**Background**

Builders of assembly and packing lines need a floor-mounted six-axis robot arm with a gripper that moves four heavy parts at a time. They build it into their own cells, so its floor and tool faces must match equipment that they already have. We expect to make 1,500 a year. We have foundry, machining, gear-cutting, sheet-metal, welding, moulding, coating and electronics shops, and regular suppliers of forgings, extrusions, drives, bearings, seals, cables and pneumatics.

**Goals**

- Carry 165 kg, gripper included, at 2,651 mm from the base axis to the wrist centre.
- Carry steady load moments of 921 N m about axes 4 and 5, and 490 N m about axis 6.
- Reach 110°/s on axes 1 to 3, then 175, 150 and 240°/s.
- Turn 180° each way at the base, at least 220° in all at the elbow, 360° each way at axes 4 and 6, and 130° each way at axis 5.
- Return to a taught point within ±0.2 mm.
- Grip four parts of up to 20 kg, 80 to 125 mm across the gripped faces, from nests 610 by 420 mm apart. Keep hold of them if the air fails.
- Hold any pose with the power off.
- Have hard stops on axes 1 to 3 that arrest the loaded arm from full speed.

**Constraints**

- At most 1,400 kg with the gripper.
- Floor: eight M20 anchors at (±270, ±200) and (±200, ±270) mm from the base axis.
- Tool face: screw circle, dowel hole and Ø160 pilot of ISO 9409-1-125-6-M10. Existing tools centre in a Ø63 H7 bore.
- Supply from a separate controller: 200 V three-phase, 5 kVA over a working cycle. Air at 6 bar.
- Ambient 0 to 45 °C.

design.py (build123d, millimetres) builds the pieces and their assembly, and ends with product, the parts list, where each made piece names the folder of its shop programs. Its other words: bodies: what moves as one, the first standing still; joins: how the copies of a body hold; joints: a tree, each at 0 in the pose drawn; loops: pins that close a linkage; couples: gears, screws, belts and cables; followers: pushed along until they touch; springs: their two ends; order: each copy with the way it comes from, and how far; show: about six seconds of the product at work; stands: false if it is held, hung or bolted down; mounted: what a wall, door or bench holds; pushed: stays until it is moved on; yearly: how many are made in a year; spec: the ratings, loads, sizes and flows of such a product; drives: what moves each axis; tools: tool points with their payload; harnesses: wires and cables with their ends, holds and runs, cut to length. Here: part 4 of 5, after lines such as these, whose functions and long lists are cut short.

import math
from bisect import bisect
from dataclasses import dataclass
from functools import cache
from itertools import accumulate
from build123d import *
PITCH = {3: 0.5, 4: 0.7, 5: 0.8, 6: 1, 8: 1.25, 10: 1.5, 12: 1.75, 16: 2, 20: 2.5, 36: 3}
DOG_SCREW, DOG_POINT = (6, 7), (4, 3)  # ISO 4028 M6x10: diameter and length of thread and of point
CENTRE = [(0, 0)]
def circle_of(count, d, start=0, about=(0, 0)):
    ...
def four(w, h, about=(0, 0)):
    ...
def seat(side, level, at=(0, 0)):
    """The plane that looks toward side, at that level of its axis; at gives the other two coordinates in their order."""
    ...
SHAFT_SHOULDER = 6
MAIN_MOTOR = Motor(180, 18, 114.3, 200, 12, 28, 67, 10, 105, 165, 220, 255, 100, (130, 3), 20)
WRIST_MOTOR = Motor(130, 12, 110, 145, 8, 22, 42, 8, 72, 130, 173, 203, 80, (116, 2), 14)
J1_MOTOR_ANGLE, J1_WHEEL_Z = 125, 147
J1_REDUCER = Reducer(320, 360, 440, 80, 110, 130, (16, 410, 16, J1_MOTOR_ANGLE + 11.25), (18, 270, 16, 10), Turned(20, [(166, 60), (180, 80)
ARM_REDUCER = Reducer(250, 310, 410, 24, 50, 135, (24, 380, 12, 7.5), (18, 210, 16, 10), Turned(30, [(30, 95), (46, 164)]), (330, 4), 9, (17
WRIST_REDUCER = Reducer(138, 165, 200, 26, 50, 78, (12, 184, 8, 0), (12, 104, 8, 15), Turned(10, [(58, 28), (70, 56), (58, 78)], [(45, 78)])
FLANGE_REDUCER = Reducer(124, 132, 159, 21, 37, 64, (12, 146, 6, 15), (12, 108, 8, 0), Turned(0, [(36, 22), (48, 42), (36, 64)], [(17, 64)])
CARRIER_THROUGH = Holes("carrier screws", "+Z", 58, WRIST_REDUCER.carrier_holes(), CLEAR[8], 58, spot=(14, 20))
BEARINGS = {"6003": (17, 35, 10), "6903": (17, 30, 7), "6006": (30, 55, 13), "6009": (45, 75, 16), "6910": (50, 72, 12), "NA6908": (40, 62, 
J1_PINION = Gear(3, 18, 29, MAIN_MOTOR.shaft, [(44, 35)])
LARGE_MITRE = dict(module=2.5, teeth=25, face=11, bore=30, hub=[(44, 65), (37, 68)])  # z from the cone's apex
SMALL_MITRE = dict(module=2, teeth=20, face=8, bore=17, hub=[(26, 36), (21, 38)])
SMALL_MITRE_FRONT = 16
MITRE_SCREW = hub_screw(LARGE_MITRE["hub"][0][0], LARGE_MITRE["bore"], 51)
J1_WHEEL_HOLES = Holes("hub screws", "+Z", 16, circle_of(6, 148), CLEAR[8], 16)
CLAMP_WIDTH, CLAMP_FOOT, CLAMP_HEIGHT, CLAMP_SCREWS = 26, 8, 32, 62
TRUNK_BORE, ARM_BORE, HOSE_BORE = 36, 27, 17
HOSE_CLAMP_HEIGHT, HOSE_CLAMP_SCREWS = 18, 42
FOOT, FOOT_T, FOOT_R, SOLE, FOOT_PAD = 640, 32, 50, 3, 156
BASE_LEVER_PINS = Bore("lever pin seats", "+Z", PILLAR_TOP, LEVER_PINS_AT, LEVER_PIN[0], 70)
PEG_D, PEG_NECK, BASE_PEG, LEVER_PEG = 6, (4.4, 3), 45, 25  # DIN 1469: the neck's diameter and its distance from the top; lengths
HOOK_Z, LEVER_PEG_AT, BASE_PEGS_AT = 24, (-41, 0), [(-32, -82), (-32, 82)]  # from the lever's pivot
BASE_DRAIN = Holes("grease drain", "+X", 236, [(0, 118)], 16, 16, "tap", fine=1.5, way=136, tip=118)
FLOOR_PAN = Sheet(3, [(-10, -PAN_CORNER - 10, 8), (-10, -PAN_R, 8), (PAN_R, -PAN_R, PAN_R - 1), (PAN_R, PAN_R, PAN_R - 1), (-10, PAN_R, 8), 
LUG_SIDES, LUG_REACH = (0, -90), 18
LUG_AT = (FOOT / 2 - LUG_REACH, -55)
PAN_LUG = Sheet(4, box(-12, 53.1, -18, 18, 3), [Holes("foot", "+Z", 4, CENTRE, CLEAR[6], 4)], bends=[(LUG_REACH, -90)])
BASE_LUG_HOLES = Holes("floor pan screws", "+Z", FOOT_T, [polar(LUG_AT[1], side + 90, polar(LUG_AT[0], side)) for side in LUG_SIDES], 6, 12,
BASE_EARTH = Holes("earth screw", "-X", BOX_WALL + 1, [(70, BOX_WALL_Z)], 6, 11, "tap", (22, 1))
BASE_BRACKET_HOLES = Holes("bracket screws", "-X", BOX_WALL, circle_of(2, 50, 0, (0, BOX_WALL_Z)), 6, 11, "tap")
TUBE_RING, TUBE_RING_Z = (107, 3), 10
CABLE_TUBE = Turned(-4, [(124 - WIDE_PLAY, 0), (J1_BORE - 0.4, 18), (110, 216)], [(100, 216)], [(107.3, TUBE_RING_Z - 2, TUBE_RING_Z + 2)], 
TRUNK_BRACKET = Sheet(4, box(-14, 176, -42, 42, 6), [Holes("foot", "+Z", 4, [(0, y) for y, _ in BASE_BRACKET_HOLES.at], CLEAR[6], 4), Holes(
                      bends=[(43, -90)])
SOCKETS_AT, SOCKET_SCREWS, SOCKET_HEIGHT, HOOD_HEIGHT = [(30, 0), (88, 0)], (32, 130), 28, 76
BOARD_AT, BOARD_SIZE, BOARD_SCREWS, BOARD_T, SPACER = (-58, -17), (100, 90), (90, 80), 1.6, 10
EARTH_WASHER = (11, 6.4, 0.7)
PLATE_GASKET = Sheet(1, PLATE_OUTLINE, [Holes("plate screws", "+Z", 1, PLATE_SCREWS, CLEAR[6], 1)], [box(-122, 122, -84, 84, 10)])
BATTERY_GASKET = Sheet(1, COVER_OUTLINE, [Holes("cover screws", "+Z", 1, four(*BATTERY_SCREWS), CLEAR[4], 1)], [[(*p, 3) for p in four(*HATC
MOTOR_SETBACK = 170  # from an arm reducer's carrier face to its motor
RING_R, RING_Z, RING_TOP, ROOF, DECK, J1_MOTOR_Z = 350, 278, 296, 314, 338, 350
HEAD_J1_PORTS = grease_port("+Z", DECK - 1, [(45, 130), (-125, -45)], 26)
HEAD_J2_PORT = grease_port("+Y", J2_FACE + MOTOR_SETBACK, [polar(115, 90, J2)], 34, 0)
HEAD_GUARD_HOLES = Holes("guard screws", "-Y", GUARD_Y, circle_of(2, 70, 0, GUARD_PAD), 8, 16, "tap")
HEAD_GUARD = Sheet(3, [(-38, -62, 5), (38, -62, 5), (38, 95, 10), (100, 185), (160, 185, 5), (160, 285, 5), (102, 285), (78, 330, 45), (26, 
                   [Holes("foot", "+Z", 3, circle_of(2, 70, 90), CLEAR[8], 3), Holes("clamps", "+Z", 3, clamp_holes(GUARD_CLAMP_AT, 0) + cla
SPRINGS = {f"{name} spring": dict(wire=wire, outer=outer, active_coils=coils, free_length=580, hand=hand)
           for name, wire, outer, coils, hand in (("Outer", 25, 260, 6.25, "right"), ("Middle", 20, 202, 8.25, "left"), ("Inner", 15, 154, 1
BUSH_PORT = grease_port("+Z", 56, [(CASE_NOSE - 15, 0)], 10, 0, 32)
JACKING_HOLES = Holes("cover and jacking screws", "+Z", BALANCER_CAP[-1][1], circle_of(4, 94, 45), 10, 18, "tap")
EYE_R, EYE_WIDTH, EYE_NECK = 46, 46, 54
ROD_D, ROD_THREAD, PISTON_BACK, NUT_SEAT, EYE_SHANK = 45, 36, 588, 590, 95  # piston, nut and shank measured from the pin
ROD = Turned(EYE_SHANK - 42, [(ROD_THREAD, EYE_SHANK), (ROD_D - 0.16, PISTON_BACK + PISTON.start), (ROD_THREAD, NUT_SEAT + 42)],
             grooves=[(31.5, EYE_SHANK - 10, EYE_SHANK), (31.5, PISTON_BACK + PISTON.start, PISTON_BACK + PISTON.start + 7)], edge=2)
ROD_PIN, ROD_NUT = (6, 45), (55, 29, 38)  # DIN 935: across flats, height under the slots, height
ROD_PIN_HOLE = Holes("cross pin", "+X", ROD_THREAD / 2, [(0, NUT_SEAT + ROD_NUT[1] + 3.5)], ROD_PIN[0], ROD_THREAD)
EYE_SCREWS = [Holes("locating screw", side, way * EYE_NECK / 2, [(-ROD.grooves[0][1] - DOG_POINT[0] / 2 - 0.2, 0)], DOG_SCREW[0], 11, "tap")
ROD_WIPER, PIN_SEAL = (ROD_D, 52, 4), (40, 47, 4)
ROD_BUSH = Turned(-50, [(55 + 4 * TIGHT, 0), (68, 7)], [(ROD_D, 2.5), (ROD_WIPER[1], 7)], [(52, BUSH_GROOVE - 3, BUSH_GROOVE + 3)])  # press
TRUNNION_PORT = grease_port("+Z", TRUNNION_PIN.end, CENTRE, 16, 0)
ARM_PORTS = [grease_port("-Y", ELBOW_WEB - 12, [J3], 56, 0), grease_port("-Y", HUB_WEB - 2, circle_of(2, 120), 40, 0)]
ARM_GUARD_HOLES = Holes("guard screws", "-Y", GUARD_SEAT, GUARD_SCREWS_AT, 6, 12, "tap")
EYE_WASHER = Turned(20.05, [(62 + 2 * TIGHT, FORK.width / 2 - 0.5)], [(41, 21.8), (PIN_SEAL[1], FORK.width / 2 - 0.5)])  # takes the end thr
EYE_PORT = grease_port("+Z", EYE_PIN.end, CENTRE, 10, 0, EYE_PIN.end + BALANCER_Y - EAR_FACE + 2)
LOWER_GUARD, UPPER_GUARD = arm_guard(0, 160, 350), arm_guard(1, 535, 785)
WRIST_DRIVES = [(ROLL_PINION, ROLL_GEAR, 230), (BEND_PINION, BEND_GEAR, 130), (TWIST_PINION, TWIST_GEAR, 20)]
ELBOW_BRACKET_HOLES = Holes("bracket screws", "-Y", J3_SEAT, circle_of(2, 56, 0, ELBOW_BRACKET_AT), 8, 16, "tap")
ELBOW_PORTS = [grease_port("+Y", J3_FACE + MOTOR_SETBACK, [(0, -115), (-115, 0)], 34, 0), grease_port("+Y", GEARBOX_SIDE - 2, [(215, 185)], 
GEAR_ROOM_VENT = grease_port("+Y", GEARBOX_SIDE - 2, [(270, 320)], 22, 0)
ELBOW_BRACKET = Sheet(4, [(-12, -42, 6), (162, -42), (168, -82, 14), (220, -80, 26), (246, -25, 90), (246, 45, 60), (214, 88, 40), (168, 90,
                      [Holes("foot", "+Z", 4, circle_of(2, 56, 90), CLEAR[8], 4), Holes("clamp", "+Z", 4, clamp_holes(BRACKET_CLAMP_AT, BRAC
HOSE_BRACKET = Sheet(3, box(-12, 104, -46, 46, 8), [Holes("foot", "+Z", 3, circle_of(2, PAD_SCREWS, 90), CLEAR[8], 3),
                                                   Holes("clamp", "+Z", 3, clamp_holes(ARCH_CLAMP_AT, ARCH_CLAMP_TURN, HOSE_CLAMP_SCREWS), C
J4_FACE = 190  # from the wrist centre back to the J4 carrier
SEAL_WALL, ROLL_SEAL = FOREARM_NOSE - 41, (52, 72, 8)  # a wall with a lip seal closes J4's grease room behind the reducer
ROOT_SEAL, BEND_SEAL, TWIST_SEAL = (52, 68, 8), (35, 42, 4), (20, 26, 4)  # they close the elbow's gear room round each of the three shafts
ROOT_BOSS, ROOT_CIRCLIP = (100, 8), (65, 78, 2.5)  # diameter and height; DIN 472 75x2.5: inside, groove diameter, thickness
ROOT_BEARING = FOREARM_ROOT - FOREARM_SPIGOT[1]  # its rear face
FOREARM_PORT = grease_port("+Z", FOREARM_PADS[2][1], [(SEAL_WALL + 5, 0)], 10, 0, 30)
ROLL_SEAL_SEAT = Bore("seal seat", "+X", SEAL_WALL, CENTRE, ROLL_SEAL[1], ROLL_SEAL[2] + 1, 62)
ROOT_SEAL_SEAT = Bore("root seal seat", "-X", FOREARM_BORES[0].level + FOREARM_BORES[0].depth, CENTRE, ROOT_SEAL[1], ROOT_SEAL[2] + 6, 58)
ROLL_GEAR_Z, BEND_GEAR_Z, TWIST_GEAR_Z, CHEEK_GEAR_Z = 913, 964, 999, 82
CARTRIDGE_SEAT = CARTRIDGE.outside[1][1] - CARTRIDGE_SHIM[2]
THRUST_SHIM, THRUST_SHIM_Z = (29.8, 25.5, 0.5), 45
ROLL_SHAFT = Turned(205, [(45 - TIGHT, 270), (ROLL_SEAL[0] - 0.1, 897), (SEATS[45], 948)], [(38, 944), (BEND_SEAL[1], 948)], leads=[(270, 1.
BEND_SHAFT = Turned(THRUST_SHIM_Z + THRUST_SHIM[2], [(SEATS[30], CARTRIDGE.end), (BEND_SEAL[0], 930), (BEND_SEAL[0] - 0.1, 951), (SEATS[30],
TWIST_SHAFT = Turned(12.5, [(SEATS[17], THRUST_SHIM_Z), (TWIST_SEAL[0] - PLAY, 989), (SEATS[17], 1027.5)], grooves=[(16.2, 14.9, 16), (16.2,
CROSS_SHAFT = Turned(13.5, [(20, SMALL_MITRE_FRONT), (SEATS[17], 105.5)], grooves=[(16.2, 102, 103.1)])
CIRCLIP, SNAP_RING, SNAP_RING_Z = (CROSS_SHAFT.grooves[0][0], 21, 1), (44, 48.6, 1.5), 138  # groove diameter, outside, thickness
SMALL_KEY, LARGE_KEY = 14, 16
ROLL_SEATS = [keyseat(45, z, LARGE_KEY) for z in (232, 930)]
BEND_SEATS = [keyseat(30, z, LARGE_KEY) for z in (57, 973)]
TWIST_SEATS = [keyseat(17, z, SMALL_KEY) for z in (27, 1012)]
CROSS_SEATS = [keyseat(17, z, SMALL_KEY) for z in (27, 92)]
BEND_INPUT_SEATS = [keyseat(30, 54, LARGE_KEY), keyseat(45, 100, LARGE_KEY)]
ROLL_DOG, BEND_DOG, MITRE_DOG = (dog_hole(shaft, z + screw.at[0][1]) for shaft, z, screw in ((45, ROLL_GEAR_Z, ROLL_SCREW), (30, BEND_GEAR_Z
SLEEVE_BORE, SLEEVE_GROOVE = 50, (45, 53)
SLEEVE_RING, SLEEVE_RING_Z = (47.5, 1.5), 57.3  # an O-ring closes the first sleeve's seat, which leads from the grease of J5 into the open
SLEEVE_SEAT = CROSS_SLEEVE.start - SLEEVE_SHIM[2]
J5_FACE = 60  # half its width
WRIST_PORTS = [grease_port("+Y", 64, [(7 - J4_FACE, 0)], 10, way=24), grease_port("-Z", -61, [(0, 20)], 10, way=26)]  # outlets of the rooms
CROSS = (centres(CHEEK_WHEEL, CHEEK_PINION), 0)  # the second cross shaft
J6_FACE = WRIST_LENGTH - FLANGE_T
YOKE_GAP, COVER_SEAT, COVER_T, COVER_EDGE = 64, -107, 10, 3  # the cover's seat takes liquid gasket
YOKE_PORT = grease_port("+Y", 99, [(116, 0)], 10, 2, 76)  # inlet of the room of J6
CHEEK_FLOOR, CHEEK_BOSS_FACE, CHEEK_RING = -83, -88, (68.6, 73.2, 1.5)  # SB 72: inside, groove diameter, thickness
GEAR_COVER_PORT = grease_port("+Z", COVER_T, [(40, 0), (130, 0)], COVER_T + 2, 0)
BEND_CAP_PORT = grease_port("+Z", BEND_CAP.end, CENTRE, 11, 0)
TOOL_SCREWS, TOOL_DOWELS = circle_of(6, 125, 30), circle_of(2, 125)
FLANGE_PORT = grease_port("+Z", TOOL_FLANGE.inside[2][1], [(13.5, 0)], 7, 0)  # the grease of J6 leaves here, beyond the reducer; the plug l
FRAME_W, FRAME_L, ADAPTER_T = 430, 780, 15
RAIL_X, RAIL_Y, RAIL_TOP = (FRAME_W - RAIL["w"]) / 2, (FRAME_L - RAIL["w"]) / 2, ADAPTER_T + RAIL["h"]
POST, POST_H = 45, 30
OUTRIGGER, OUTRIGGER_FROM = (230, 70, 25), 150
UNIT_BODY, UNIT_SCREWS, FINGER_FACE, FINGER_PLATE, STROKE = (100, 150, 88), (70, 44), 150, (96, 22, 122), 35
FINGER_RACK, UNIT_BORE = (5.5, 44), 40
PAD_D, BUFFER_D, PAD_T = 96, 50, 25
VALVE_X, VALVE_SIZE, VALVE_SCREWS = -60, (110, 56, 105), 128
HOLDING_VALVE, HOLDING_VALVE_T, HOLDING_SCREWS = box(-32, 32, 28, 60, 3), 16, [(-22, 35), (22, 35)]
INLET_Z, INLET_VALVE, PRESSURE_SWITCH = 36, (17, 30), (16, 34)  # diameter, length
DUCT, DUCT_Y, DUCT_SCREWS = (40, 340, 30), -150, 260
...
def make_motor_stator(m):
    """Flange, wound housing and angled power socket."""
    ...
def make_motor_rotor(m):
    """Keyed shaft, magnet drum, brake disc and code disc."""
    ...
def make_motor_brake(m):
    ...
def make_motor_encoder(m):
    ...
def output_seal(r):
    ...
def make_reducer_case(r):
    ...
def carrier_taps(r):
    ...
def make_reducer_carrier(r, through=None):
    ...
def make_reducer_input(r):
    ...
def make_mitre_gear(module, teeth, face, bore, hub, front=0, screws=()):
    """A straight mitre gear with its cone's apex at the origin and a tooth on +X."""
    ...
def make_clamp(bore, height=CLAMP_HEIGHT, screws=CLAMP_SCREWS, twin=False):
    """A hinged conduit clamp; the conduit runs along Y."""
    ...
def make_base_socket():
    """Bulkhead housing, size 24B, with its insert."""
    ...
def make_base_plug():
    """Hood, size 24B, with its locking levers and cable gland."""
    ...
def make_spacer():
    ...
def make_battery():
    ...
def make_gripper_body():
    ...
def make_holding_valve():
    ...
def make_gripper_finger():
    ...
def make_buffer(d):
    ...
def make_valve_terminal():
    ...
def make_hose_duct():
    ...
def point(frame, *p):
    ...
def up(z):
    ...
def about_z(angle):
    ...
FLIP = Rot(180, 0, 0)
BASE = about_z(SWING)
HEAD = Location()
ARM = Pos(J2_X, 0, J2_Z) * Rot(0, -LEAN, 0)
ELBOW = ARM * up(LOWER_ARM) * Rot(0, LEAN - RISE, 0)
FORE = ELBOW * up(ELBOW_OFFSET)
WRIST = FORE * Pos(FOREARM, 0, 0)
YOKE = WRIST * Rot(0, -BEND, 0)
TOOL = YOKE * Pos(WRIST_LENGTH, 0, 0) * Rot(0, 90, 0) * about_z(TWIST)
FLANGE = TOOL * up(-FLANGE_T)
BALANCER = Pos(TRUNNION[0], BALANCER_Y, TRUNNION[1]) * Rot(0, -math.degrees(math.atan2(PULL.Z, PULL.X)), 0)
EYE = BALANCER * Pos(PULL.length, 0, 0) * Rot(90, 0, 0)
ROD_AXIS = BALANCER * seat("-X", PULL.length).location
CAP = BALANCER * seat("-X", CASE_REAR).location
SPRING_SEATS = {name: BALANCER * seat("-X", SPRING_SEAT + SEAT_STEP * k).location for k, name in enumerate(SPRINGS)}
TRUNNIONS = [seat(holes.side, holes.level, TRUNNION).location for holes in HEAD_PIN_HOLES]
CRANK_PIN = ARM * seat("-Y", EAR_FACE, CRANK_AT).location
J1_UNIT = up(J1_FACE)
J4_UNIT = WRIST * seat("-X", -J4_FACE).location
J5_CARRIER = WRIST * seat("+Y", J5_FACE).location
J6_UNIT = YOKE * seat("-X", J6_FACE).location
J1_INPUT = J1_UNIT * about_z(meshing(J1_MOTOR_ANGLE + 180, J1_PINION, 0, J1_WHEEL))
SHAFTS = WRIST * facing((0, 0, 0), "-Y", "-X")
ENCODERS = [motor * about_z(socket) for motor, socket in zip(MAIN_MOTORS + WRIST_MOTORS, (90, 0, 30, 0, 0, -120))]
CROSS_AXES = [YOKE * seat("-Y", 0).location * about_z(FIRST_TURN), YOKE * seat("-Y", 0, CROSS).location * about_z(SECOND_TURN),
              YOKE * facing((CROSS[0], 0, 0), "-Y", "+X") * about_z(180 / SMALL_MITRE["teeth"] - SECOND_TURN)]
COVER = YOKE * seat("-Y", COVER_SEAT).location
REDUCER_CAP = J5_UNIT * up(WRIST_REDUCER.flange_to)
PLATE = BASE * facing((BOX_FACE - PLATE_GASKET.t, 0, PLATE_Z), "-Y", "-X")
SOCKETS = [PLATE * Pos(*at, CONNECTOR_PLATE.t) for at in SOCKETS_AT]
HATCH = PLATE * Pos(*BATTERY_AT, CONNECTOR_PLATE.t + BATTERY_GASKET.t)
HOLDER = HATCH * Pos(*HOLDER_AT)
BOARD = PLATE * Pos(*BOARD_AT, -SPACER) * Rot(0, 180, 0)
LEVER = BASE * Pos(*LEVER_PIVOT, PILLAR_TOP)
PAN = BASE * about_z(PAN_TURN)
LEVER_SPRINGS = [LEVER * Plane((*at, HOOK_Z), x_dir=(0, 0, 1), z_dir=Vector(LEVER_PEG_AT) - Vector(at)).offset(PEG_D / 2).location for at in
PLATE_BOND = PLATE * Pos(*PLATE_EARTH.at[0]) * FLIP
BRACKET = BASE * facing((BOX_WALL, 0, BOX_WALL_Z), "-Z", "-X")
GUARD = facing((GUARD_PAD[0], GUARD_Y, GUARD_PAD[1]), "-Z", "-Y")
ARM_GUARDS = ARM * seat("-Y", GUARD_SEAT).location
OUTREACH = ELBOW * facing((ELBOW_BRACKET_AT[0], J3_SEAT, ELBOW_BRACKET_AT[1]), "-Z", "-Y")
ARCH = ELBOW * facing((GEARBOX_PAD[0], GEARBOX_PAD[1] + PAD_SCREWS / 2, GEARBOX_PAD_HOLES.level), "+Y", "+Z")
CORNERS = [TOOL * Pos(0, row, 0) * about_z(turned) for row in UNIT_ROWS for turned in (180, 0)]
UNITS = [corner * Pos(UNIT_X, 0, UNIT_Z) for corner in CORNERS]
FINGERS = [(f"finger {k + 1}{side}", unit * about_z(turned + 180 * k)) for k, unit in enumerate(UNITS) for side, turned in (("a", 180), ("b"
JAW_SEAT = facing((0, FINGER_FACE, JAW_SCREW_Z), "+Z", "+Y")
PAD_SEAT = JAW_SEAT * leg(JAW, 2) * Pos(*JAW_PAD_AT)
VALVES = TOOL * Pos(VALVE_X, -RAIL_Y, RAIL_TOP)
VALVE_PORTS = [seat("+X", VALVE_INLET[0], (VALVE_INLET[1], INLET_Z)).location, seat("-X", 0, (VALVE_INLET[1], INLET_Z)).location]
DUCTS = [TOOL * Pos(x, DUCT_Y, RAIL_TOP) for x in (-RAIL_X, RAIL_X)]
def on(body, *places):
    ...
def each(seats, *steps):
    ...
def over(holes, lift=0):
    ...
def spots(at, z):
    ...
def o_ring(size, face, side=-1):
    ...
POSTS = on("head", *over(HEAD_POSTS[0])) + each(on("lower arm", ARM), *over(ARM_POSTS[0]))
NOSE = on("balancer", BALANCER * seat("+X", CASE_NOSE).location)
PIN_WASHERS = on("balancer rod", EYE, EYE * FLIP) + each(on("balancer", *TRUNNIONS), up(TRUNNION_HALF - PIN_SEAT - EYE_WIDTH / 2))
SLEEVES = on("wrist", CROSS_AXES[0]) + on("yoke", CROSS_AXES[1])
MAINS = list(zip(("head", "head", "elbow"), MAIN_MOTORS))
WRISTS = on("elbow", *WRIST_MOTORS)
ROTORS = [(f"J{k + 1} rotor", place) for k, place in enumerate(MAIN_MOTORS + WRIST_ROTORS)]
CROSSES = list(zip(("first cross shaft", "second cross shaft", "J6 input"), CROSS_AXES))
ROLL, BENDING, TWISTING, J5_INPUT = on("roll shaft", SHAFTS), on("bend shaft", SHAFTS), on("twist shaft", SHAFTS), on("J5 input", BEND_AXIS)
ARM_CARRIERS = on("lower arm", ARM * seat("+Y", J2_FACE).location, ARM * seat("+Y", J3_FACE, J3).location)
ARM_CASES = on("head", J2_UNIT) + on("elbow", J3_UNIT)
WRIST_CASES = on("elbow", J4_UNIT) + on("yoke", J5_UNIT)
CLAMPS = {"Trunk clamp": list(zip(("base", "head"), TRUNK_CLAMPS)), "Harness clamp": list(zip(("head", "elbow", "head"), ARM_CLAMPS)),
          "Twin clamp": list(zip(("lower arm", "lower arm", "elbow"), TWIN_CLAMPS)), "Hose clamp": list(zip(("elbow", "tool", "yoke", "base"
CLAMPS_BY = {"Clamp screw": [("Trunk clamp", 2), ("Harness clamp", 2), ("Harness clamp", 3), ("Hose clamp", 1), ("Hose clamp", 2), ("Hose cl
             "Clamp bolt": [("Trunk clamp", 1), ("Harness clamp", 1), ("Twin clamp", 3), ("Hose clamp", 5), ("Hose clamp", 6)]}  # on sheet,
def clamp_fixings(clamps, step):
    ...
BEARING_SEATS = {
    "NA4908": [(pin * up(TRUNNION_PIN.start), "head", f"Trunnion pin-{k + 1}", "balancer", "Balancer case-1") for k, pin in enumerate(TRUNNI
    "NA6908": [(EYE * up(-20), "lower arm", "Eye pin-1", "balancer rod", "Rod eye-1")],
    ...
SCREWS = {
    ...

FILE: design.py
    "Earth screw": (6, 10, each(on("base", BASE), *over(BASE_EARTH, 1)) + on("base", PLATE_BOND * up(EARTH_WASHER[2] + 1))),
    "Bracket screw": (6, 12, each(on("base", BASE), *over(BASE_BRACKET_HOLES, TRUNK_BRACKET.t), *over(BASE_LUG_HOLES, PAN_LUG.t))),
    "Head guard screw": (8, 16, on("head", *over(HEAD_GUARD_HOLES, HEAD_GUARD.t))),
    "Arm guard screw": (6, 12, each(on("lower arm", ARM), *over(ARM_GUARD_HOLES, LOWER_GUARD.t))),
    "Elbow bracket screw": (8, 16, each(on("elbow", ELBOW), *over(ELBOW_BRACKET_HOLES, ELBOW_BRACKET.t)) + each(on("elbow", ARCH), *over(HOSE_BRACKET.holes[0]))),
    "Clamp screw": (6, 16, clamp_fixings(CLAMPS_BY["Clamp screw"], up(CLAMP_FOOT))),
    "Guard clamp screw": (6, 20, clamp_fixings(CLAMPS_BY["Guard clamp screw"], up(CLAMP_FOOT))),
    "Clamp bolt": (6, 20, [bolt for clamp, sheet in zip(CLAMPS_BY["Clamp bolt"], (TRUNK_BRACKET, HEAD_GUARD, ELBOW_BRACKET, HOSE_BRACKET, HEAD_GUARD)) for bolt in clamp_fixings([clamp], FLIP * up(sheet.t))]),
    "Adapter screw": (10, 30, each(on("tool", TOOL), *over(ADAPTER_HOLES))),
    "Gripper screw": (8, 35, each(on("tool", *UNITS), *(FLIP * p for p in spots(four(*UNIT_SCREWS), OUTRIGGER[2])))),
    "Jaw screw": (8, 25, each(FINGERS, *(JAW_SEAT * p for p in over(JAW_HOLES)))),
    "Pad screw": (10, 20, each(FINGERS, PAD_SEAT * up(JAW.t))),
    "Valve screw": (6, 16, each(on("tool", VALVES), *spots(circle_of(2, VALVE_SCREWS), 8))),
    "Holding valve screw": (4, 25, each(on("tool", *UNITS), *(seat("-X", -UNIT_BODY[0] / 2 - HOLDING_VALVE_T, at).location for at in HOLDING_SCREWS))),
    "Duct screw": (6, 10, each(on("tool", *DUCTS), *spots(circle_of(2, DUCT_SCREWS, 90), 2))),
}

# Every piece: the body and the place of each copy.
PLACES = {
    "Base": on("base", BASE),
    "Cable tube": on("base", J1_UNIT),
    "Tube O-ring": on("base", J1_UNIT * up(TUBE_RING_Z)),
    "Trunk boot": on("base", J1_UNIT * up(CABLE_TUBE.end)),
    "J1 reducer carrier": on("base", BASE * J1_UNIT),
    "J1 reducer case": on("head", J1_UNIT),
    "J1 reducer input": on("J1 input", J1_INPUT),
    "J1 output seal": on("head", J1_UNIT * up(J1_REDUCER.gap)),
    "J1 O-ring": on("head", J1_UNIT * o_ring(J1_REDUCER.o_ring, J1_REDUCER.flange_to)),
    "J1 carrier O-ring": on("base", J1_UNIT * o_ring(J1_REDUCER.face_ring, 0, 1)),
    "J1 wheel": on("J1 input", J1_INPUT * up(J1_WHEEL_Z)),
    "J1 pinion": each(ROTORS[:1], up(SHAFT_SHOULDER)),
    "J1 pinion washer": each(ROTORS[:1], up(SHAFT_SHOULDER + J1_PINION.blank.end)),
    "Turning head": on("head", HEAD),
    "Tube seal": on("head", up(ROOF + 12) * FLIP),
    "Stop lever": on("stop lever", LEVER * up(0.1)),
    "Lever post": on("base", LEVER),
    "Lever pin": each(on("base", BASE), *over(BASE_LEVER_PINS, -BASE_LEVER_PINS.depth)),
    "Base peg": each(on("base", LEVER), *spots(BASE_PEGS_AT, HOOK_Z)),
    "Lever peg": on("stop lever", LEVER * Pos(*LEVER_PEG_AT, HOOK_Z)),
    "Lever spring": on("base", *LEVER_SPRINGS),
    "Stop post": POSTS,
    "Stop pad": each(POSTS, up(0.5)),
    "Main motor stator": MAINS,
    "Main motor rotor": ROTORS[:3],
    "Main motor brake": MAINS,
    "Main motor encoder": [(body, place) for (body, _), place in zip(MAINS, ENCODERS)],
    "Main motor O-ring": each(MAINS, o_ring(MAIN_MOTOR.o_ring, 0)),
    "Arm reducer case": ARM_CASES,
    "Arm reducer carrier": ARM_CARRIERS,
    "Arm carrier O-ring": each(ARM_CARRIERS, o_ring(ARM_REDUCER.face_ring, 0, 1)),
    "Arm reducer input": each(ROTORS[1:3], up(MOTOR_SETBACK) * FLIP),
    "Arm output seal": each(ARM_CASES, up(ARM_REDUCER.gap)),
    "Arm O-ring": each(ARM_CASES, o_ring(ARM_REDUCER.o_ring, ARM_REDUCER.flange_to)),
    "Lower arm": on("lower arm", ARM),
    "Balancer case": on("balancer", BALANCER),
    "Balancer cap": on("balancer", CAP),
    "Balancer cover": on("balancer", CAP * up(JACKING_HOLES.level)),
    "Rod bush": NOSE,
    "Rod wiper": each(NOSE, up(ROD_BUSH.inside[0][1])),
    **{name: on("balancer", place) for name, place in SPRING_SEATS.items()},
    "Balancer rod": on("balancer rod", ROD_AXIS),
    "Spring piston": on("balancer rod", ROD_AXIS * up(PISTON_BACK)),
    "Rod nut": on("balancer rod", ROD_AXIS * up(NUT_SEAT)),
    "Rod eye": on("balancer rod", EYE),
    "Rod pin": each(on("balancer rod", ROD_AXIS), *over(ROD_PIN_HOLE, -(ROD_THREAD + ROD_PIN[1]) / 2)),
    "Eye washer": PIN_WASHERS,
    "Pin seal": each(PIN_WASHERS, up(EYE_WASHER.inside[0][1])),
    "Eye pin": on("lower arm", CRANK_PIN),
    "Trunnion pin": on("head", *TRUNNIONS),
    "Elbow housing": on("elbow", ELBOW),
    "Forearm": on("elbow", FORE),
    "Wrist motor stator": WRISTS,
    "Wrist motor rotor": ROTORS[3:],
    "Wrist motor brake": WRISTS,
    "Wrist motor encoder": on("elbow", *ENCODERS[3:]),
    "Wrist motor O-ring": each(WRISTS, o_ring(WRIST_MOTOR.o_ring, 0)),
    "Roll pinion": each(ROTORS[3:4], up(SHAFT_SHOULDER)),
    "Bend pinion": each(ROTORS[4:5], up(SHAFT_SHOULDER)),
    "Twist pinion": each(ROTORS[5:], up(SHAFT_SHOULDER)),
    "Pinion washer": [(body, place * up(SHAFT_SHOULDER + pinion.blank.end)) for (body, place), (pinion, *_) in zip(ROTORS[3:], WRIST_DRIVES)],
    "Roll shaft": ROLL,
    "Bend shaft": BENDING,
    "Twist shaft": TWISTING,
    "Steady bush": BENDING,
    "Roll shaft seal": on("elbow", FORE * over(ROLL_SEAL_SEAT, -ROLL_SEAL_SEAT.depth)[0]),
    "Root seal": on("elbow", FORE * over(ROOT_SEAL_SEAT, -ROOT_SEAL_SEAT.depth)[0]),
    "Bend shaft seal": each(ROLL, up(ROLL_SHAFT.inside[0][1])),
    "Twist shaft seal": each(BENDING, up(BEND_SHAFT.inside[0][1])),
    "Roll gear": each(ROLL, up(ROLL_GEAR_Z)),
    "Bend gear": each(BENDING, up(BEND_GEAR_Z)),
    "Twist gear": each(TWISTING, up(TWIST_GEAR_Z)),
    "Wrist reducer case": WRIST_CASES,
    "Wrist reducer carrier": on("wrist", J4_UNIT),
    "J5 reducer carrier": on("wrist", J5_CARRIER),
    "Wrist carrier O-ring": each(on("wrist", J4_UNIT, J5_CARRIER), o_ring(WRIST_REDUCER.face_ring, 0, 1)),
    "Wrist reducer input": each(ROLL, up(J4_FACE)) + each(J5_INPUT, up(J5_FACE)),
    "Wrist output seal": each(WRIST_CASES, up(WRIST_REDUCER.gap)),
    "Wrist O-ring": each(WRIST_CASES, o_ring(WRIST_REDUCER.o_ring, WRIST_REDUCER.flange_to)),
    "Wrist housing": on("wrist", WRIST),
    "Bearing cartridge": on("wrist", SHAFTS),
    "Cartridge shim": on("wrist", SHAFTS * up(CARTRIDGE_SEAT)),
    "Large mitre gear": BENDING + J5_INPUT,
    "Bend input shaft": J5_INPUT,
    "Small mitre gear": CROSSES + TWISTING,
    "Cross shaft": CROSSES,
    "Cross sleeve": SLEEVES,
    "Sleeve shim": each(SLEEVES, up(SLEEVE_SEAT)),
    "Sleeve O-ring": each(SLEEVES[:1], up(SLEEVE_RING_Z)),
    "Thrust shim": each(BENDING, up(THRUST_SHIM_Z)),
    "Locating screw": each(ROLL, *over(ROLL_DOG)) + each(BENDING, *over(BEND_DOG)) + each(BENDING + J5_INPUT, *over(MITRE_DOG))
    + each(on("wrist", WRIST) + on("yoke", YOKE * Pos(CROSS[0], 0, 0)), seat("-Z", -SLEEVE_GROOVE[0] / 2 - DOG_POINT[1], (0, -SLEEVE_GROOVE[1])).location)
    + each(on("balancer rod", EYE), *(over(hole, (ROD.grooves[0][0] - EYE_NECK) / 2 + DOG_POINT[1])[0] for hole in EYE_SCREWS)),
    "Cheek wheel": each(CROSSES[:1], up(CHEEK_GEAR_Z)),
    "Cheek pinion": each(CROSSES[1:2], up(CHEEK_GEAR_Z)),
    "Small key": each(CROSSES, *(up(s.at[0][1]) for s in CROSS_SEATS)) + each(TWISTING, *(up(s.at[0][1]) for s in TWIST_SEATS)),
    "Large key": [key for shaft, seats in ((ROLL, ROLL_SEATS), (BENDING, BEND_SEATS), (J5_INPUT, BEND_INPUT_SEATS)) for key in each(shaft, *(Pos(s.level - 15, 0, s.at[0][1]) for s in seats))],
    "Circlip": each(CROSSES, up(CROSS_SHAFT.grooves[0][1] + 0.05)) + each(TWISTING, *(up(z + 0.05) for _, z, _ in TWIST_SHAFT.grooves)),
    "Snap ring": each(J5_INPUT, up(SNAP_RING_Z + 0.05)),
    "Root circlip": on("elbow", FORE * seat("-X", ROOT_BEARING - 0.05).location),
    "Cheek snap ring": on("yoke", YOKE * seat("-Y", CHEEK_FLOOR - 0.05).location),
    "Wrist yoke": on("yoke", YOKE),
    "Cheek seal": on("yoke", CROSS_AXES[0] * up(YOKE_GAP + 0.5)),
    "Gear cover": on("yoke", COVER),
    "Reducer cap": on("yoke", REDUCER_CAP),
    "J6 reducer case": on("yoke", J6_UNIT),
    "J6 reducer carrier": on("tool", FLANGE * FLIP),
    "J6 carrier O-ring": on("tool", FLANGE * FLIP * o_ring(FLANGE_REDUCER.face_ring, 0, 1)),
    "J6 reducer input": each(CROSSES[2:], up(J6_FACE - CROSS[0]) * FLIP),
    "J6 output seal": on("yoke", J6_UNIT * up(FLANGE_REDUCER.gap)),
    "J6 O-ring": on("yoke", J6_UNIT * o_ring(FLANGE_REDUCER.o_ring, FLANGE_REDUCER.flange_to)),
    "Tool flange": on("tool", FLANGE),
    "Flange plug": on("tool", FLANGE * over(FLANGE_PORT)[0]),
    "Drain plug": on("base", BASE * over(BASE_DRAIN)[0]),
    "Breather": on("elbow", ELBOW * over(GEAR_ROOM_VENT)[0]),
    "Grease plug": on("head", *over(HEAD_J1_PORTS), *over(HEAD_J2_PORT)) + each(on("lower arm", ARM), *(p for port in ARM_PORTS for p in over(port)))
    + each(on("elbow", ELBOW), *(p for port in ELBOW_PORTS for p in over(port))) + each(on("wrist", WRIST), *(p for port in WRIST_PORTS for p in over(port)))
    + on("yoke", COVER * over(GEAR_COVER_PORT)[1], REDUCER_CAP * over(BEND_CAP_PORT)[0]) + each(on("yoke", YOKE), *over(YOKE_PORT)),
    "Grease nipple": each(on("head", *TRUNNIONS), *over(TRUNNION_PORT)) + [(body, frame * over(port)[0]) for body, frame, port in (
        ("lower arm", CRANK_PIN, EYE_PORT), ("balancer", BALANCER, BUSH_PORT), ("elbow", FORE, FOREARM_PORT), ("yoke", COVER, GEAR_COVER_PORT))],
    "Connector plate": on("base", PLATE),
    "Earth washer": on("base", PLATE_BOND),
    "Plate gasket": on("base", PLATE * up(-PLATE_GASKET.t)),
    "Base socket": on("base", *SOCKETS),
    "Base plug": each(on("base", *SOCKETS), up(SOCKET_HEIGHT)),
    "Board spacer": each(on("base", BOARD), *spots(four(*BOARD_SCREWS), -SPACER)),
    "Distribution board": on("base", BOARD),
    "Battery cover": on("base", HATCH),
    "Battery gasket": on("base", HATCH * up(-BATTERY_GASKET.t)),
    "Backup battery": on("base", HOLDER * FLIP),
    "Trunk bracket": on("base", BRACKET),
    "Head guard": on("head", GUARD),
    "Lower guard": on("lower arm", ARM_GUARDS),
    "Upper guard": on("lower arm", ARM_GUARDS),
    "Elbow bracket": on("elbow", OUTREACH),
    "Hose bracket": on("elbow", ARCH),
    "Floor pan": on("base", PAN),
    "Pan rim": on("base", PAN * up(FLOOR_PAN.t)),
    "Pan lug": on("base", *(BASE * about_z(side) * Pos(*LUG_AT, FOOT_T) for side in LUG_SIDES)),
    **CLAMPS,
    "Clamp nut": clamp_fixings(CLAMPS_BY["Clamp bolt"], up(CLAMP_FOOT)),
    "Adapter plate": on("tool", TOOL),
    "Centring ring": on("tool", TOOL),
    "Tool dowel": on("tool", TOOL * Pos(*TOOL_DOWELS[0], -8)),
    "Side rail": on("tool", *(TOOL * about_z(turned) * Pos(-RAIL_X, 0, ADAPTER_T) for turned in (0, 180))),
    "End rail": on("tool", *(TOOL * about_z(turned) * Pos(-RAIL_Y, 0, ADAPTER_T) for turned in (90, -90))),
    "Frame post": each(on("tool", *CORNERS), Pos(RAIL_X, 0, RAIL_TOP)),
    "Outrigger": each(on("tool", *CORNERS), Pos(OUTRIGGER_FROM, 0, RAIL_TOP + POST_H)),
    "Gripper body": on("tool", *UNITS),
    "Gripper finger": FINGERS,
    "Jaw": each(FINGERS, JAW_SEAT),
    "Jaw pad": each(FINGERS[::2], PAD_SEAT * FLIP),
    "Jaw buffer": each(FINGERS[1::2], PAD_SEAT * FLIP),
    "Valve terminal": on("tool", VALVES),
    "Holding valve": on("tool", *UNITS),
    "Inlet valve": on("tool", VALVES * VALVE_PORTS[0]),
    "Pressure switch": on("tool", VALVES * VALVE_PORTS[1]),
    "Hose duct": on("tool", *DUCTS),
    **{f"Bearing {name} inner": [(s[1], s[0]) for s in seats] for name, seats in BEARING_SEATS.items()},
    **{f"Bearing {name} outer": [(s[3], s[0]) for s in seats] for name, seats in BEARING_SEATS.items()},
    **{name: seats for name, (_, _, seats) in SCREWS.items()},
}


def placed(name, piece):
    return [place * piece for _, place in PLACES[name]]


def screws(name):
    return placed(name, make_screw(*SCREWS[name][:2]))


if __name__ == "__main__":
    assembly = Compound(children=[
        *placed("Base", make_base()),  # Base
        *placed("Cable tube", make_cable_tube()),  # Cable tube
        *placed("Tube O-ring", make_o_ring(*TUBE_RING)),  # Tube O-ring
        *placed("Trunk boot", make_trunk_boot()),  # Trunk boot
        *placed("J1 reducer carrier", make_reducer_carrier(J1_REDUCER)),  # J1 reducer carrier
        *placed("J1 reducer case", make_reducer_case(J1_REDUCER)),  # J1 reducer case
        *placed("J1 reducer input", make_reducer_input(J1_REDUCER)),  # J1 reducer input
        *placed("J1 output seal", make_lip_seal(*output_seal(J1_REDUCER))),  # J1 output seal
        *placed("J1 O-ring", make_o_ring(*J1_REDUCER.o_ring)),  # J1 O-ring
        *placed("J1 carrier O-ring", make_o_ring(*J1_REDUCER.face_ring)),  # J1 carrier O-ring
        *placed("J1 wheel", make_j1_wheel()),  # J1 wheel
        *placed("J1 pinion", make_j1_pinion()),  # J1 pinion
        *placed("J1 pinion washer", make_ring(34, 11, 3)),  # J1 pinion washer
        *placed("Turning head", make_turning_head()),  # Turning head
        *placed("Tube seal", make_lip_seal(110, 130, 12)),  # Tube seal
        *placed("Stop lever", make_stop_lever()),  # Stop lever
        *placed("Lever post", make_lever_post()),  # Lever post
        *placed("Lever pin", make_lever_pin()),  # Lever pin
        *placed("Base peg", make_peg(BASE_PEG)),  # Base peg
        *placed("Lever peg", make_peg(LEVER_PEG)),  # Lever peg
        *placed("Lever spring", make_lever_spring()),  # Lever spring
        *placed("Stop post", make_stop_post()),  # Stop post
        *placed("Stop pad", make_stop_pad()),  # Stop pad
        *placed("Main motor stator", make_motor_stator(MAIN_MOTOR)),  # Main motor stator
        *placed("Main motor rotor", make_motor_rotor(MAIN_MOTOR)),  # Main motor rotor
        *placed("Main motor brake", make_motor_brake(MAIN_MOTOR)),  # Main motor brake

        *placed("Main motor encoder", make_motor_encoder(MAIN_MOTOR)),  # Main motor encoder
        *placed("Main motor O-ring", make_o_ring(*MAIN_MOTOR.o_ring)),  # Main motor O-ring
        *placed("Arm reducer case", make_reducer_case(ARM_REDUCER)),  # Arm reducer case
        *placed("Arm reducer carrier", make_reducer_carrier(ARM_REDUCER)),  # Arm reducer carrier
        *placed("Arm carrier O-ring", make_o_ring(*ARM_REDUCER.face_ring)),  # Arm carrier O-ring
        *placed("Arm reducer input", make_reducer_input(ARM_REDUCER)),  # Arm reducer input
        *placed("Arm output seal", make_lip_seal(*output_seal(ARM_REDUCER))),  # Arm output seal
        *placed("Arm O-ring", make_o_ring(*ARM_REDUCER.o_ring)),  # Arm O-ring
        *placed("Lower arm", make_lower_arm()),  # Lower arm
        *placed("Balancer case", make_balancer_case()),  # Balancer case
        *placed("Balancer cap", make_balancer_cap()),  # Balancer cap
        *placed("Balancer cover", make_balancer_cover()),  # Balancer cover
        *placed("Rod bush", make_rod_bush()),  # Rod bush
        *placed("Rod wiper", make_lip_seal(*ROD_WIPER)),  # Rod wiper
        *placed("Outer spring", make_outer_spring()),  # Outer spring
        *placed("Middle spring", make_middle_spring()),  # Middle spring
        *placed("Inner spring", make_inner_spring()),  # Inner spring
        *placed("Balancer rod", make_balancer_rod()),  # Balancer rod
        *placed("Spring piston", make_spring_piston()),  # Spring piston
        *placed("Rod nut", make_rod_nut()),  # Rod nut
        *placed("Rod eye", make_rod_eye()),  # Rod eye
        *placed("Rod pin", make_ring(ROD_PIN[0], 3.6, ROD_PIN[1])),  # Rod pin
        *placed("Eye washer", make_eye_washer()),  # Eye washer
        *placed("Pin seal", make_lip_seal(*PIN_SEAL)),  # Pin seal
        *placed("Eye pin", make_eye_pin()),  # Eye pin
        *placed("Trunnion pin", make_trunnion_pin()),  # Trunnion pin
        *placed("Elbow housing", make_elbow_housing()),  # Elbow housing
        *placed("Forearm", make_forearm()),  # Forearm
        *placed("Wrist motor stator", make_motor_stator(WRIST_MOTOR)),  # Wrist motor stator
        *placed("Wrist motor rotor", make_motor_rotor(WRIST_MOTOR)),  # Wrist motor rotor
        *placed("Wrist motor brake", make_motor_brake(WRIST_MOTOR)),  # Wrist motor brake
        *placed("Wrist motor encoder", make_motor_encoder(WRIST_MOTOR)),  # Wrist motor encoder
        *placed("Wrist motor O-ring", make_o_ring(*WRIST_MOTOR.o_ring)),  # Wrist motor O-ring
        *placed("Roll pinion", make_roll_pinion()),  # Roll pinion
        *placed("Bend pinion", make_bend_pinion()),  # Bend pinion
        *placed("Twist pinion", make_twist_pinion()),  # Twist pinion
        *placed("Pinion washer", make_ring(28, 9, 3)),  # Pinion washer
        *placed("Roll shaft", make_roll_shaft()),  # Roll shaft
        *placed("Bend shaft", make_bend_shaft()),  # Bend shaft
        *placed("Twist shaft", make_twist_shaft()),  # Twist shaft
        *placed("Steady bush", make_steady_bush()),  # Steady bush
        *placed("Roll shaft seal", make_lip_seal(*ROLL_SEAL)),  # Roll shaft seal
        *placed("Root seal", make_lip_seal(*ROOT_SEAL)),  # Root seal
        *placed("Bend shaft seal", make_lip_seal(*BEND_SEAL)),  # Bend shaft seal
        *placed("Twist shaft seal", make_lip_seal(*TWIST_SEAL)),  # Twist shaft seal
        *placed("Roll gear", make_roll_gear()),  # Roll gear
        *placed("Bend gear", make_bend_gear()),  # Bend gear
        *placed("Twist gear", make_twist_gear()),  # Twist gear
        *placed("Wrist reducer case", make_reducer_case(WRIST_REDUCER)),  # Wrist reducer case
        *placed("Wrist reducer carrier", make_reducer_carrier(WRIST_REDUCER)),  # Wrist reducer carrier
        *placed("J5 reducer carrier", make_reducer_carrier(WRIST_REDUCER, CARRIER_THROUGH)),  # J5 reducer carrier
        *placed("Wrist carrier O-ring", make_o_ring(*WRIST_REDUCER.face_ring)),  # Wrist carrier O-ring
        *placed("Wrist reducer input", make_reducer_input(WRIST_REDUCER)),  # Wrist reducer input
        *placed("Wrist output seal", make_lip_seal(*output_seal(WRIST_REDUCER))),  # Wrist output seal
        *placed("Wrist O-ring", make_o_ring(*WRIST_REDUCER.o_ring)),  # Wrist O-ring
        *placed("Wrist housing", make_wrist_housing()),  # Wrist housing
        *placed("Bearing cartridge", make_bearing_cartridge()),  # Bearing cartridge
        *placed("Cartridge shim", make_cartridge_shim()),  # Cartridge shim
        *placed("Large mitre gear", make_mitre_gear(**LARGE_MITRE, screws=[MITRE_SCREW])),  # Large mitre gear
        *placed("Bend input shaft", make_bend_input_shaft()),  # Bend input shaft
        *placed("Small mitre gear", make_mitre_gear(**SMALL_MITRE, front=SMALL_MITRE_FRONT)),  # Small mitre gear
        *placed("Cross shaft", make_cross_shaft()),  # Cross shaft
        *placed("Cross sleeve", make_cross_sleeve()),  # Cross sleeve
        *placed("Sleeve shim", make_sleeve_shim()),  # Sleeve shim
        *placed("Sleeve O-ring", make_o_ring(*SLEEVE_RING)),  # Sleeve O-ring
        *placed("Thrust shim", make_thrust_shim()),  # Thrust shim
        *placed("Locating screw", make_locating_screw()),  # Locating screw
        *placed("Cheek wheel", make_cheek_wheel()),  # Cheek wheel
        *placed("Cheek pinion", make_cheek_pinion()),  # Cheek pinion
        *placed("Small key", make_key(17, SMALL_KEY)),  # Small key
        *placed("Large key", make_key(30, LARGE_KEY)),  # Large key
        *placed("Circlip", make_circlip(*CIRCLIP)),  # Circlip
        *placed("Snap ring", make_circlip(*SNAP_RING)),  # Snap ring
        *placed("Root circlip", make_circlip(*ROOT_CIRCLIP, gap=14)),  # Root circlip
        *placed("Cheek snap ring", make_circlip(*CHEEK_RING, gap=8)),  # Cheek snap ring
        *placed("Wrist yoke", make_wrist_yoke()),  # Wrist yoke
        *placed("Cheek seal", make_lip_seal(50, 65, 6)),  # Cheek seal
        *placed("Gear cover", make_gear_cover()),  # Gear cover
        *placed("Reducer cap", make_reducer_cap()),  # Reducer cap
        *placed("J6 reducer case", make_reducer_case(FLANGE_REDUCER)),  # J6 reducer case
        *placed("J6 reducer carrier", make_reducer_carrier(FLANGE_REDUCER)),  # J6 reducer carrier
        *placed("J6 carrier O-ring", make_o_ring(*FLANGE_REDUCER.face_ring)),  # J6 carrier O-ring
        *placed("J6 reducer input", make_reducer_input(FLANGE_REDUCER)),  # J6 reducer input
        *placed("J6 output seal", make_lip_seal(*output_seal(FLANGE_REDUCER))),  # J6 output seal
        *placed("J6 O-ring", make_o_ring(*FLANGE_REDUCER.o_ring)),  # J6 O-ring
        *placed("Tool flange", make_tool_flange()),  # Tool flange
        *placed("Flange plug", make_pipe_plug(FLANGE_PORT.d, 8)),  # Flange plug
        *placed("Drain plug", make_pipe_plug(BASE_DRAIN.d, 10)),  # Drain plug
        *placed("Breather", make_fitting(GEAR_ROOM_VENT.d, 11, 12)),  # Breather
        *placed("Grease plug", make_grease_plug()),  # Grease plug
        *placed("Grease nipple", make_grease_nipple()),  # Grease nipple
        *placed("Connector plate", make_connector_plate()),  # Connector plate
        *placed("Earth washer", make_ring(*EARTH_WASHER)),  # Earth washer
        *placed("Plate gasket", make_plate_gasket()),  # Plate gasket
        *placed("Base socket", make_base_socket()),  # Base socket
        *placed("Base plug", make_base_plug()),  # Base plug
        *placed("Board spacer", make_spacer()),  # Board spacer
        *placed("Distribution board", make_distribution_board()),  # Distribution board
        *placed("Battery cover", make_battery_cover()),  # Battery cover
        *placed("Battery gasket", make_battery_gasket()),  # Battery gasket
        *placed("Backup battery", make_battery()),  # Backup battery
        *placed("Trunk bracket", make_trunk_bracket()),  # Trunk bracket
        *placed("Head guard", make_head_guard()),  # Head guard
        *placed("Lower guard", make_lower_guard()),  # Lower guard
        *placed("Upper guard", make_upper_guard()),  # Upper guard
        *placed("Elbow bracket", make_elbow_bracket()),  # Elbow bracket
        *placed("Hose bracket", make_hose_bracket()),  # Hose bracket
        *placed("Floor pan", make_floor_pan()),  # Floor pan
        *placed("Pan rim", make_pan_rim()),  # Pan rim
        *placed("Pan lug", make_pan_lug()),  # Pan lug
        *placed("Trunk clamp", make_clamp(TRUNK_BORE)),  # Trunk clamp
        *placed("Harness clamp", make_clamp(ARM_BORE)),  # Harness clamp
        *placed("Twin clamp", make_clamp(ARM_BORE, twin=True)),  # Twin clamp
        *placed("Hose clamp", make_clamp(HOSE_BORE, HOSE_CLAMP_HEIGHT, HOSE_CLAMP_SCREWS)),  # Hose clamp
        *placed("Clamp nut", make_lock_nut()),  # Clamp nut
        *placed("Adapter plate", make_adapter_plate()),  # Adapter plate
        *placed("Centring ring", make_centring_ring()),  # Centring ring
        *placed("Tool dowel", make_dowel(10, 20)),  # Tool dowel
        *placed("Side rail", make_side_rail()),  # Side rail
        *placed("End rail", make_end_rail()),  # End rail
        *placed("Frame post", make_frame_post()),  # Frame post
        *placed("Outrigger", make_outrigger()),  # Outrigger
        *placed("Gripper body", make_gripper_body()),  # Gripper body
        *placed("Gripper finger", make_gripper_finger()),  # Gripper finger
        *placed("Jaw", make_jaw()),  # Jaw
        *placed("Jaw pad", make_buffer(PAD_D)),  # Jaw pad
        *placed("Jaw buffer", make_buffer(BUFFER_D)),  # Jaw buffer
        *placed("Valve terminal", make_valve_terminal()),  # Valve terminal
        *placed("Holding valve", make_holding_valve()),  # Holding valve
        *placed("Inlet valve", make_fitting(10, *INLET_VALVE)),  # Inlet valve
        *placed("Pressure switch", make_fitting(10, *PRESSURE_SWITCH)),  # Pressure switch
        *placed("Hose duct", make_hose_duct()),  # Hose duct
        *placed("Bearing NA4908 inner", make_bearing("NA4908", "inner")),  # Bearing NA4908 inner
        *placed("Bearing NA6908 inner", make_bearing("NA6908", "inner")),  # Bearing NA6908 inner
        *placed("Bearing 6009 inner", make_bearing("6009", "inner")),  # Bearing 6009 inner
        *placed("Bearing 6006 inner", make_bearing("6006", "inner")),  # Bearing 6006 inner
        *placed("Bearing 6903 inner", make_bearing("6903", "inner")),  # Bearing 6903 inner
        *placed("Bearing 6003 inner", make_bearing("6003", "inner")),  # Bearing 6003 inner
        *placed("Bearing 6910 inner", make_bearing("6910", "inner")),  # Bearing 6910 inner
        *placed("Bearing NA4908 outer", make_bearing("NA4908", "outer")),  # Bearing NA4908 outer
        *placed("Bearing NA6908 outer", make_bearing("NA6908", "outer")),  # Bearing NA6908 outer
        *placed("Bearing 6009 outer", make_bearing("6009", "outer")),  # Bearing 6009 outer
        *placed("Bearing 6006 outer", make_bearing("6006", "outer")),  # Bearing 6006 outer
        *placed("Bearing 6903 outer", make_bearing("6903", "outer")),  # Bearing 6903 outer
        *placed("Bearing 6003 outer", make_bearing("6003", "outer")),  # Bearing 6003 outer
        *placed("Bearing 6910 outer", make_bearing("6910", "outer")),  # Bearing 6910 outer
        *screws("J1 carrier screw"),  # J1 carrier screw
        *screws("J1 case screw"),  # J1 case screw
        *screws("J1 wheel screw"),  # J1 wheel screw
        *screws("J1 pinion screw"),  # J1 pinion screw
        *screws("Main motor screw"),  # Main motor screw
        *screws("Arm case screw"),  # Arm case screw
        *screws("J2 carrier screw"),  # J2 carrier screw
        *screws("J3 carrier screw"),  # J3 carrier screw
        *screws("Post screw"),  # Post screw
        *screws("Input gear screw"),  # Input gear screw
        *screws("Trunnion screw"),  # Trunnion screw
        *screws("Eye pin screw"),  # Eye pin screw
        *screws("Balancer cap screw"),  # Balancer cap screw
        *screws("Balancer cover screw"),  # Balancer cover screw
        *screws("Cartridge screw"),  # Cartridge screw
        *screws("Forearm screw"),  # Forearm screw
        *screws("J4 case screw"),  # J4 case screw
        *screws("J4 carrier screw"),  # J4 carrier screw
        *screws("Wrist carrier screw"),  # Wrist carrier screw
        *screws("J5 case screw"),  # J5 case screw
        *screws("J6 case screw"),  # J6 case screw
        *screws("Gear cover screw"),  # Gear cover screw
        *screws("Flange screw"),  # Flange screw
        *screws("Wrist motor screw"),  # Wrist motor screw
        *screws("Roll pinion screw"),  # Roll pinion screw
        *screws("Bend pinion screw"),  # Bend pinion screw
        *screws("Twist pinion screw"),  # Twist pinion screw
        *screws("Plate screw"),  # Plate screw
        *screws("Socket screw"),  # Socket screw
        *screws("Battery cover screw"),  # Battery cover screw
        *screws("Board screw"),  # Board screw
        *screws("Holder screw"),  # Holder screw
        *screws("Earth screw"),  # Earth screw
        *screws("Bracket screw"),  # Bracket screw
        *screws("Head guard screw"),  # Head guard screw
        *screws("Arm guard screw"),  # Arm guard screw
        *screws("Elbow bracket screw"),  # Elbow bracket screw
        *screws("Clamp screw"),  # Clamp screw
        *screws("Guard clamp screw"),  # Guard clamp screw
        *screws("Clamp bolt"),  # Clamp bolt
        *screws("Adapter screw"),  # Adapter screw
        *screws("Gripper screw"),  # Gripper screw
        *screws("Jaw screw"),  # Jaw screw
        *screws("Pad screw"),  # Pad screw
        *screws("Valve screw"),  # Valve screw
        *screws("Holding valve screw"),  # Holding valve screw
        *screws("Duct screw"),  # Duct screw
    ])


# ================================================================== the product
GREY, BLACK, YELLOW, GREEN, ORANGE = "#7f8fa6 paint", "#17181a paint", "#d6d42a paint", "#2f7a2c paint", "#c8924a paint"
IRON, ALLOY, GEAR_STEEL, TOUGH, C45, S235, S355, AL = "ductile iron", "aluminium A356", "case-hardening steel 16MnCr5", "alloy steel 42CrMo4", "steel C45", "mild steel S235", "structural steel S355", "aluminium 6061-T6"
MADE = [
    (IRON, GREY, ["Base", "Turning head", "Lower arm", "Balancer case", "Wrist housing", "Wrist yoke", "Rod eye"]),
    (ALLOY, GREY, ["Elbow housing", "Forearm", "Balancer cap"]),
    (AL, GREY, ["Gear cover", "Reducer cap"]),
    (GEAR_STEEL, "steel", ["J1 pinion", "J1 wheel", "Roll gear", "Bend gear", "Twist gear", "Roll pinion", "Bend pinion", "Twist pinion", "Cheek wheel", "Cheek pinion"]),
    (TOUGH, "steel", ["Roll shaft", "Bend shaft", "Twist shaft", "Cross shaft", "Bend input shaft", "Lever pin"]),
    (TOUGH, GREY, ["Trunnion pin", "Eye pin"]),
    (TOUGH, "chrome", ["Balancer rod"]),
    (C45, "steel", ["Bearing cartridge", "Cross sleeve", "Spring piston", "Cable tube"]),
    (C45, "blackened steel", ["Tool flange", "Centring ring"]),
    (TOUGH, "blackened steel", ["Lever post"]),
    (S355, "blackened steel", ["Stop post"]),
    ("phosphor bronze", "bronze", ["Rod bush", "Eye washer"]),
    ("sintered bronze", "bronze", ["Steady bush"]),
    ("brass C260", "brass", ["Cartridge shim", "Sleeve shim", "Thrust shim"]),
    ("spring steel", BLACK, list(SPRINGS)),
    ("stainless steel 304", "stainless steel", ["Lever spring"]),
    ("TPU", "black rubber", ["Stop pad"]),
    ("rubber NBR", "black rubber", ["Plate gasket", "Battery gasket"]),
    (S355, "zinc steel", ["Stop lever"]),
    (S235, GREY, ["Connector plate", "Battery cover", "Balancer cover", "Hose bracket"]),
    (S235, BLACK, ["Trunk bracket", "Head guard", "Lower guard", "Upper guard", "Elbow bracket"]),
    (AL, YELLOW, ["Adapter plate", "Side rail", "End rail", "Frame post", "Outrigger"]),
    (S235, GREEN, ["Jaw"]),
    (S235, ORANGE, ["Floor pan", "Pan rim", "Pan lug"]),
    ("FR4", "green plastic", ["Distribution board"]),
]


def taps(d, at, z0, z1):
    return [{"male": False, "d": d, "pitch": PITCH[d], "from": [*p, z0], "to": [*p, z1]} for p in at]


def ports(d, pitch, depth, places):
    return [{"male": False, "d": d, "pitch": pitch, "from": point(place, 0, 0, 0), "to": point(place, 0, 0, -depth)} for place in places]


def stud(d, pitch, length):
    return [{"male": True, "d": d, "pitch": pitch, "from": [0, 0, 0], "to": [0, 0, -length]}]


def bought(name, grams, material="steel", finish=None, **more):
    return {"bought": name, "grams": grams, "material": material, "finish": finish or material, **more}


def seal(name, grams, rubber="NBR"):
    return bought(name, grams, f"rubber {rubber}", "black rubber")


def o_ring_piece(size):
    return {"bought": "ORING {}x{}".format(*size), "material": "rubber NBR"}


def motor_pieces(prefix, m, name, grams):
    return {f"{prefix} stator": bought(name, grams[0], finish=BLACK), f"{prefix} rotor": bought(name, grams[1], threads=taps(m.shaft_screw, CENTRE, m.shaft_end, m.shaft_end - 30)),
            f"{prefix} brake": bought(name, grams[2], finish=BLACK), f"{prefix} encoder": bought(name, grams[3], "aluminium", BLACK),
            f"{prefix} O-ring": o_ring_piece(m.o_ring)}


def reducer_pieces(prefix, r, name, grams):
    thread = r.carrier_screws[2]
    return {f"{prefix} reducer case": bought(name, grams[0], finish=GREY),
            f"{prefix} reducer carrier": bought(name, grams[1], threads=taps(thread, carrier_taps(r), 0, 2.25 * thread)),
            f"{prefix} reducer input": bought(name, grams[2], threads=taps(8, J1_WHEEL_HOLES.at, J1_WHEEL_Z, J1_WHEEL_Z - 18) if r is J1_REDUCER else []),
            f"{prefix} output seal": seal(name, r.carrier // 4), f"{prefix} O-ring": o_ring_piece(r.o_ring),
            **({f"{prefix} carrier O-ring": o_ring_piece(r.face_ring)} if r.face_ring else {})}


def bearing_pieces(name, grams):
    label = ("needle roller bearing {} {}x{}x{}, oil holes in both rings" if name.startswith("NA") else "sealed deep groove ball bearing {} C3 {}x{}x{}").format(name, *BEARINGS[name])
    return {f"Bearing {name} {ring}": bought(label, round(grams * share)) for ring, share in (("inner", 0.35), ("outer", 0.65))}


J1_RATIO, ARM_RATIO, WRIST_RATIO, FLANGE_RATIO = 36.6, 201, 119, 89
WRIST_UNIT = f"hollow cycloidal reducer, TwinSpin 200 class, {WRIST_RATIO}:1, 890 N m running, 2,200 N m start and stop, with roller main bearings"
WRIST_UNIT_GRAMS = (5800, 7400, 700)
AIR_GRIPPER = f"wide parallel air gripper, two pistons, {UNIT_BORE} mm bore, 70 mm stroke, rack synchronised, with cylinder switch"
CONNECTOR = "heavy-duty connector set size 24B, modular insert with crimp contacts of 10, 16 and 40 A, 500 V: bulkhead socket, and hood with locking levers"
PAINTED_OVER = ["J1 case", "Arm case", "J2 carrier", "J3 carrier", "Trunnion", "Eye pin", "Balancer cap", "Balancer cover", "Forearm", "J4 case", "J4 carrier", "J5 case", "J6 case", "Gear cover"]
PIECES = {
    **{name: {"folder": name.lower().replace(" ", "_"), "material": material, "finish": finish} for material, finish, names in MADE for name in names},
    **motor_pieces("Main motor", MAIN_MOTOR, "AC servo motor 200 V 4.5 kW at 1,500 rpm, 28.4 N m and 31 A rated, 71 N m peak, 4,000 rpm at most, with 43 N m brake and absolute encoder", (14500, 6000, 3000, 500)),
    **motor_pieces("Wrist motor", WRIST_MOTOR, "AC servo motor 200 V 1.8 kW at 1,500 rpm, 11.5 N m and 15 A rated, 29 N m peak, 4,500 rpm at most, with 12 N m brake and absolute encoder", (6000, 2500, 1200, 300)),
    **reducer_pieces("J1", J1_REDUCER, f"hollow cycloidal reducer, RV-320C class, {J1_RATIO}:1, with main bearings", (34000, 41000, 4500)),
    **reducer_pieces("Arm", ARM_REDUCER, f"cycloidal reducer, RV-500N class, {ARM_RATIO}:1, with main bearings and input gear", (24000, 32300, 900)),
    **reducer_pieces("Wrist", WRIST_REDUCER, WRIST_UNIT, WRIST_UNIT_GRAMS),
    "J5 reducer carrier": bought(WRIST_UNIT, WRIST_UNIT_GRAMS[1]),  # the through-bolted form
    **reducer_pieces("J6", FLANGE_REDUCER, f"cycloidal reducer, RV-42N class, {FLANGE_RATIO}:1, with main bearings", (1500, 4400, 400)),
    **{piece: entry for name, grams in (("6003", 39), ("6903", 18), ("6006", 116), ("6009", 240), ("6910", 132), ("NA6908", 430), ("NA4908", 230)) for piece, entry in bearing_pieces(name, grams).items()},
    **{name: {"bought": f"ISO4762 M{d}x{length}", **({"finish": GREY} if name.removesuffix(" screw") in PAINTED_OVER else {})} for name, (d, length, _) in SCREWS.items()},
    "Large mitre gear": bought("hardened and lapped straight bevel gear, module 2.5, 25 teeth, bore 30 with keyway and set screw thread", 330,
                               threads=[{"male": False, "d": MITRE_SCREW.d, "pitch": MITRE_SCREW.pitch, "from": [MITRE_SCREW.level, *MITRE_SCREW.at[0]], "to": [MITRE_DOG.level, *MITRE_DOG.at[0]]}]),
    "Small mitre gear": bought("hardened and lapped straight bevel gear, module 2, 20 teeth, bore 17 with keyway", 75),
    "Small key": bought(f"parallel key DIN 6885-3 A 5x3x{SMALL_KEY}", 2),
    "Large key": bought(f"parallel key DIN 6885-3 A 6x4x{LARGE_KEY}", 3),
    "Circlip": bought("circlip DIN 471 17x1", 1, "spring steel", "blackened steel", flexible=True),
    "Snap ring": bought("snap ring for shafts WR 45, 1.5 thick", 4, "spring steel", "blackened steel", flexible=True),
    "Root circlip": bought("circlip for bores DIN 472 75x2.5", 19, "spring steel", "blackened steel", flexible=True),
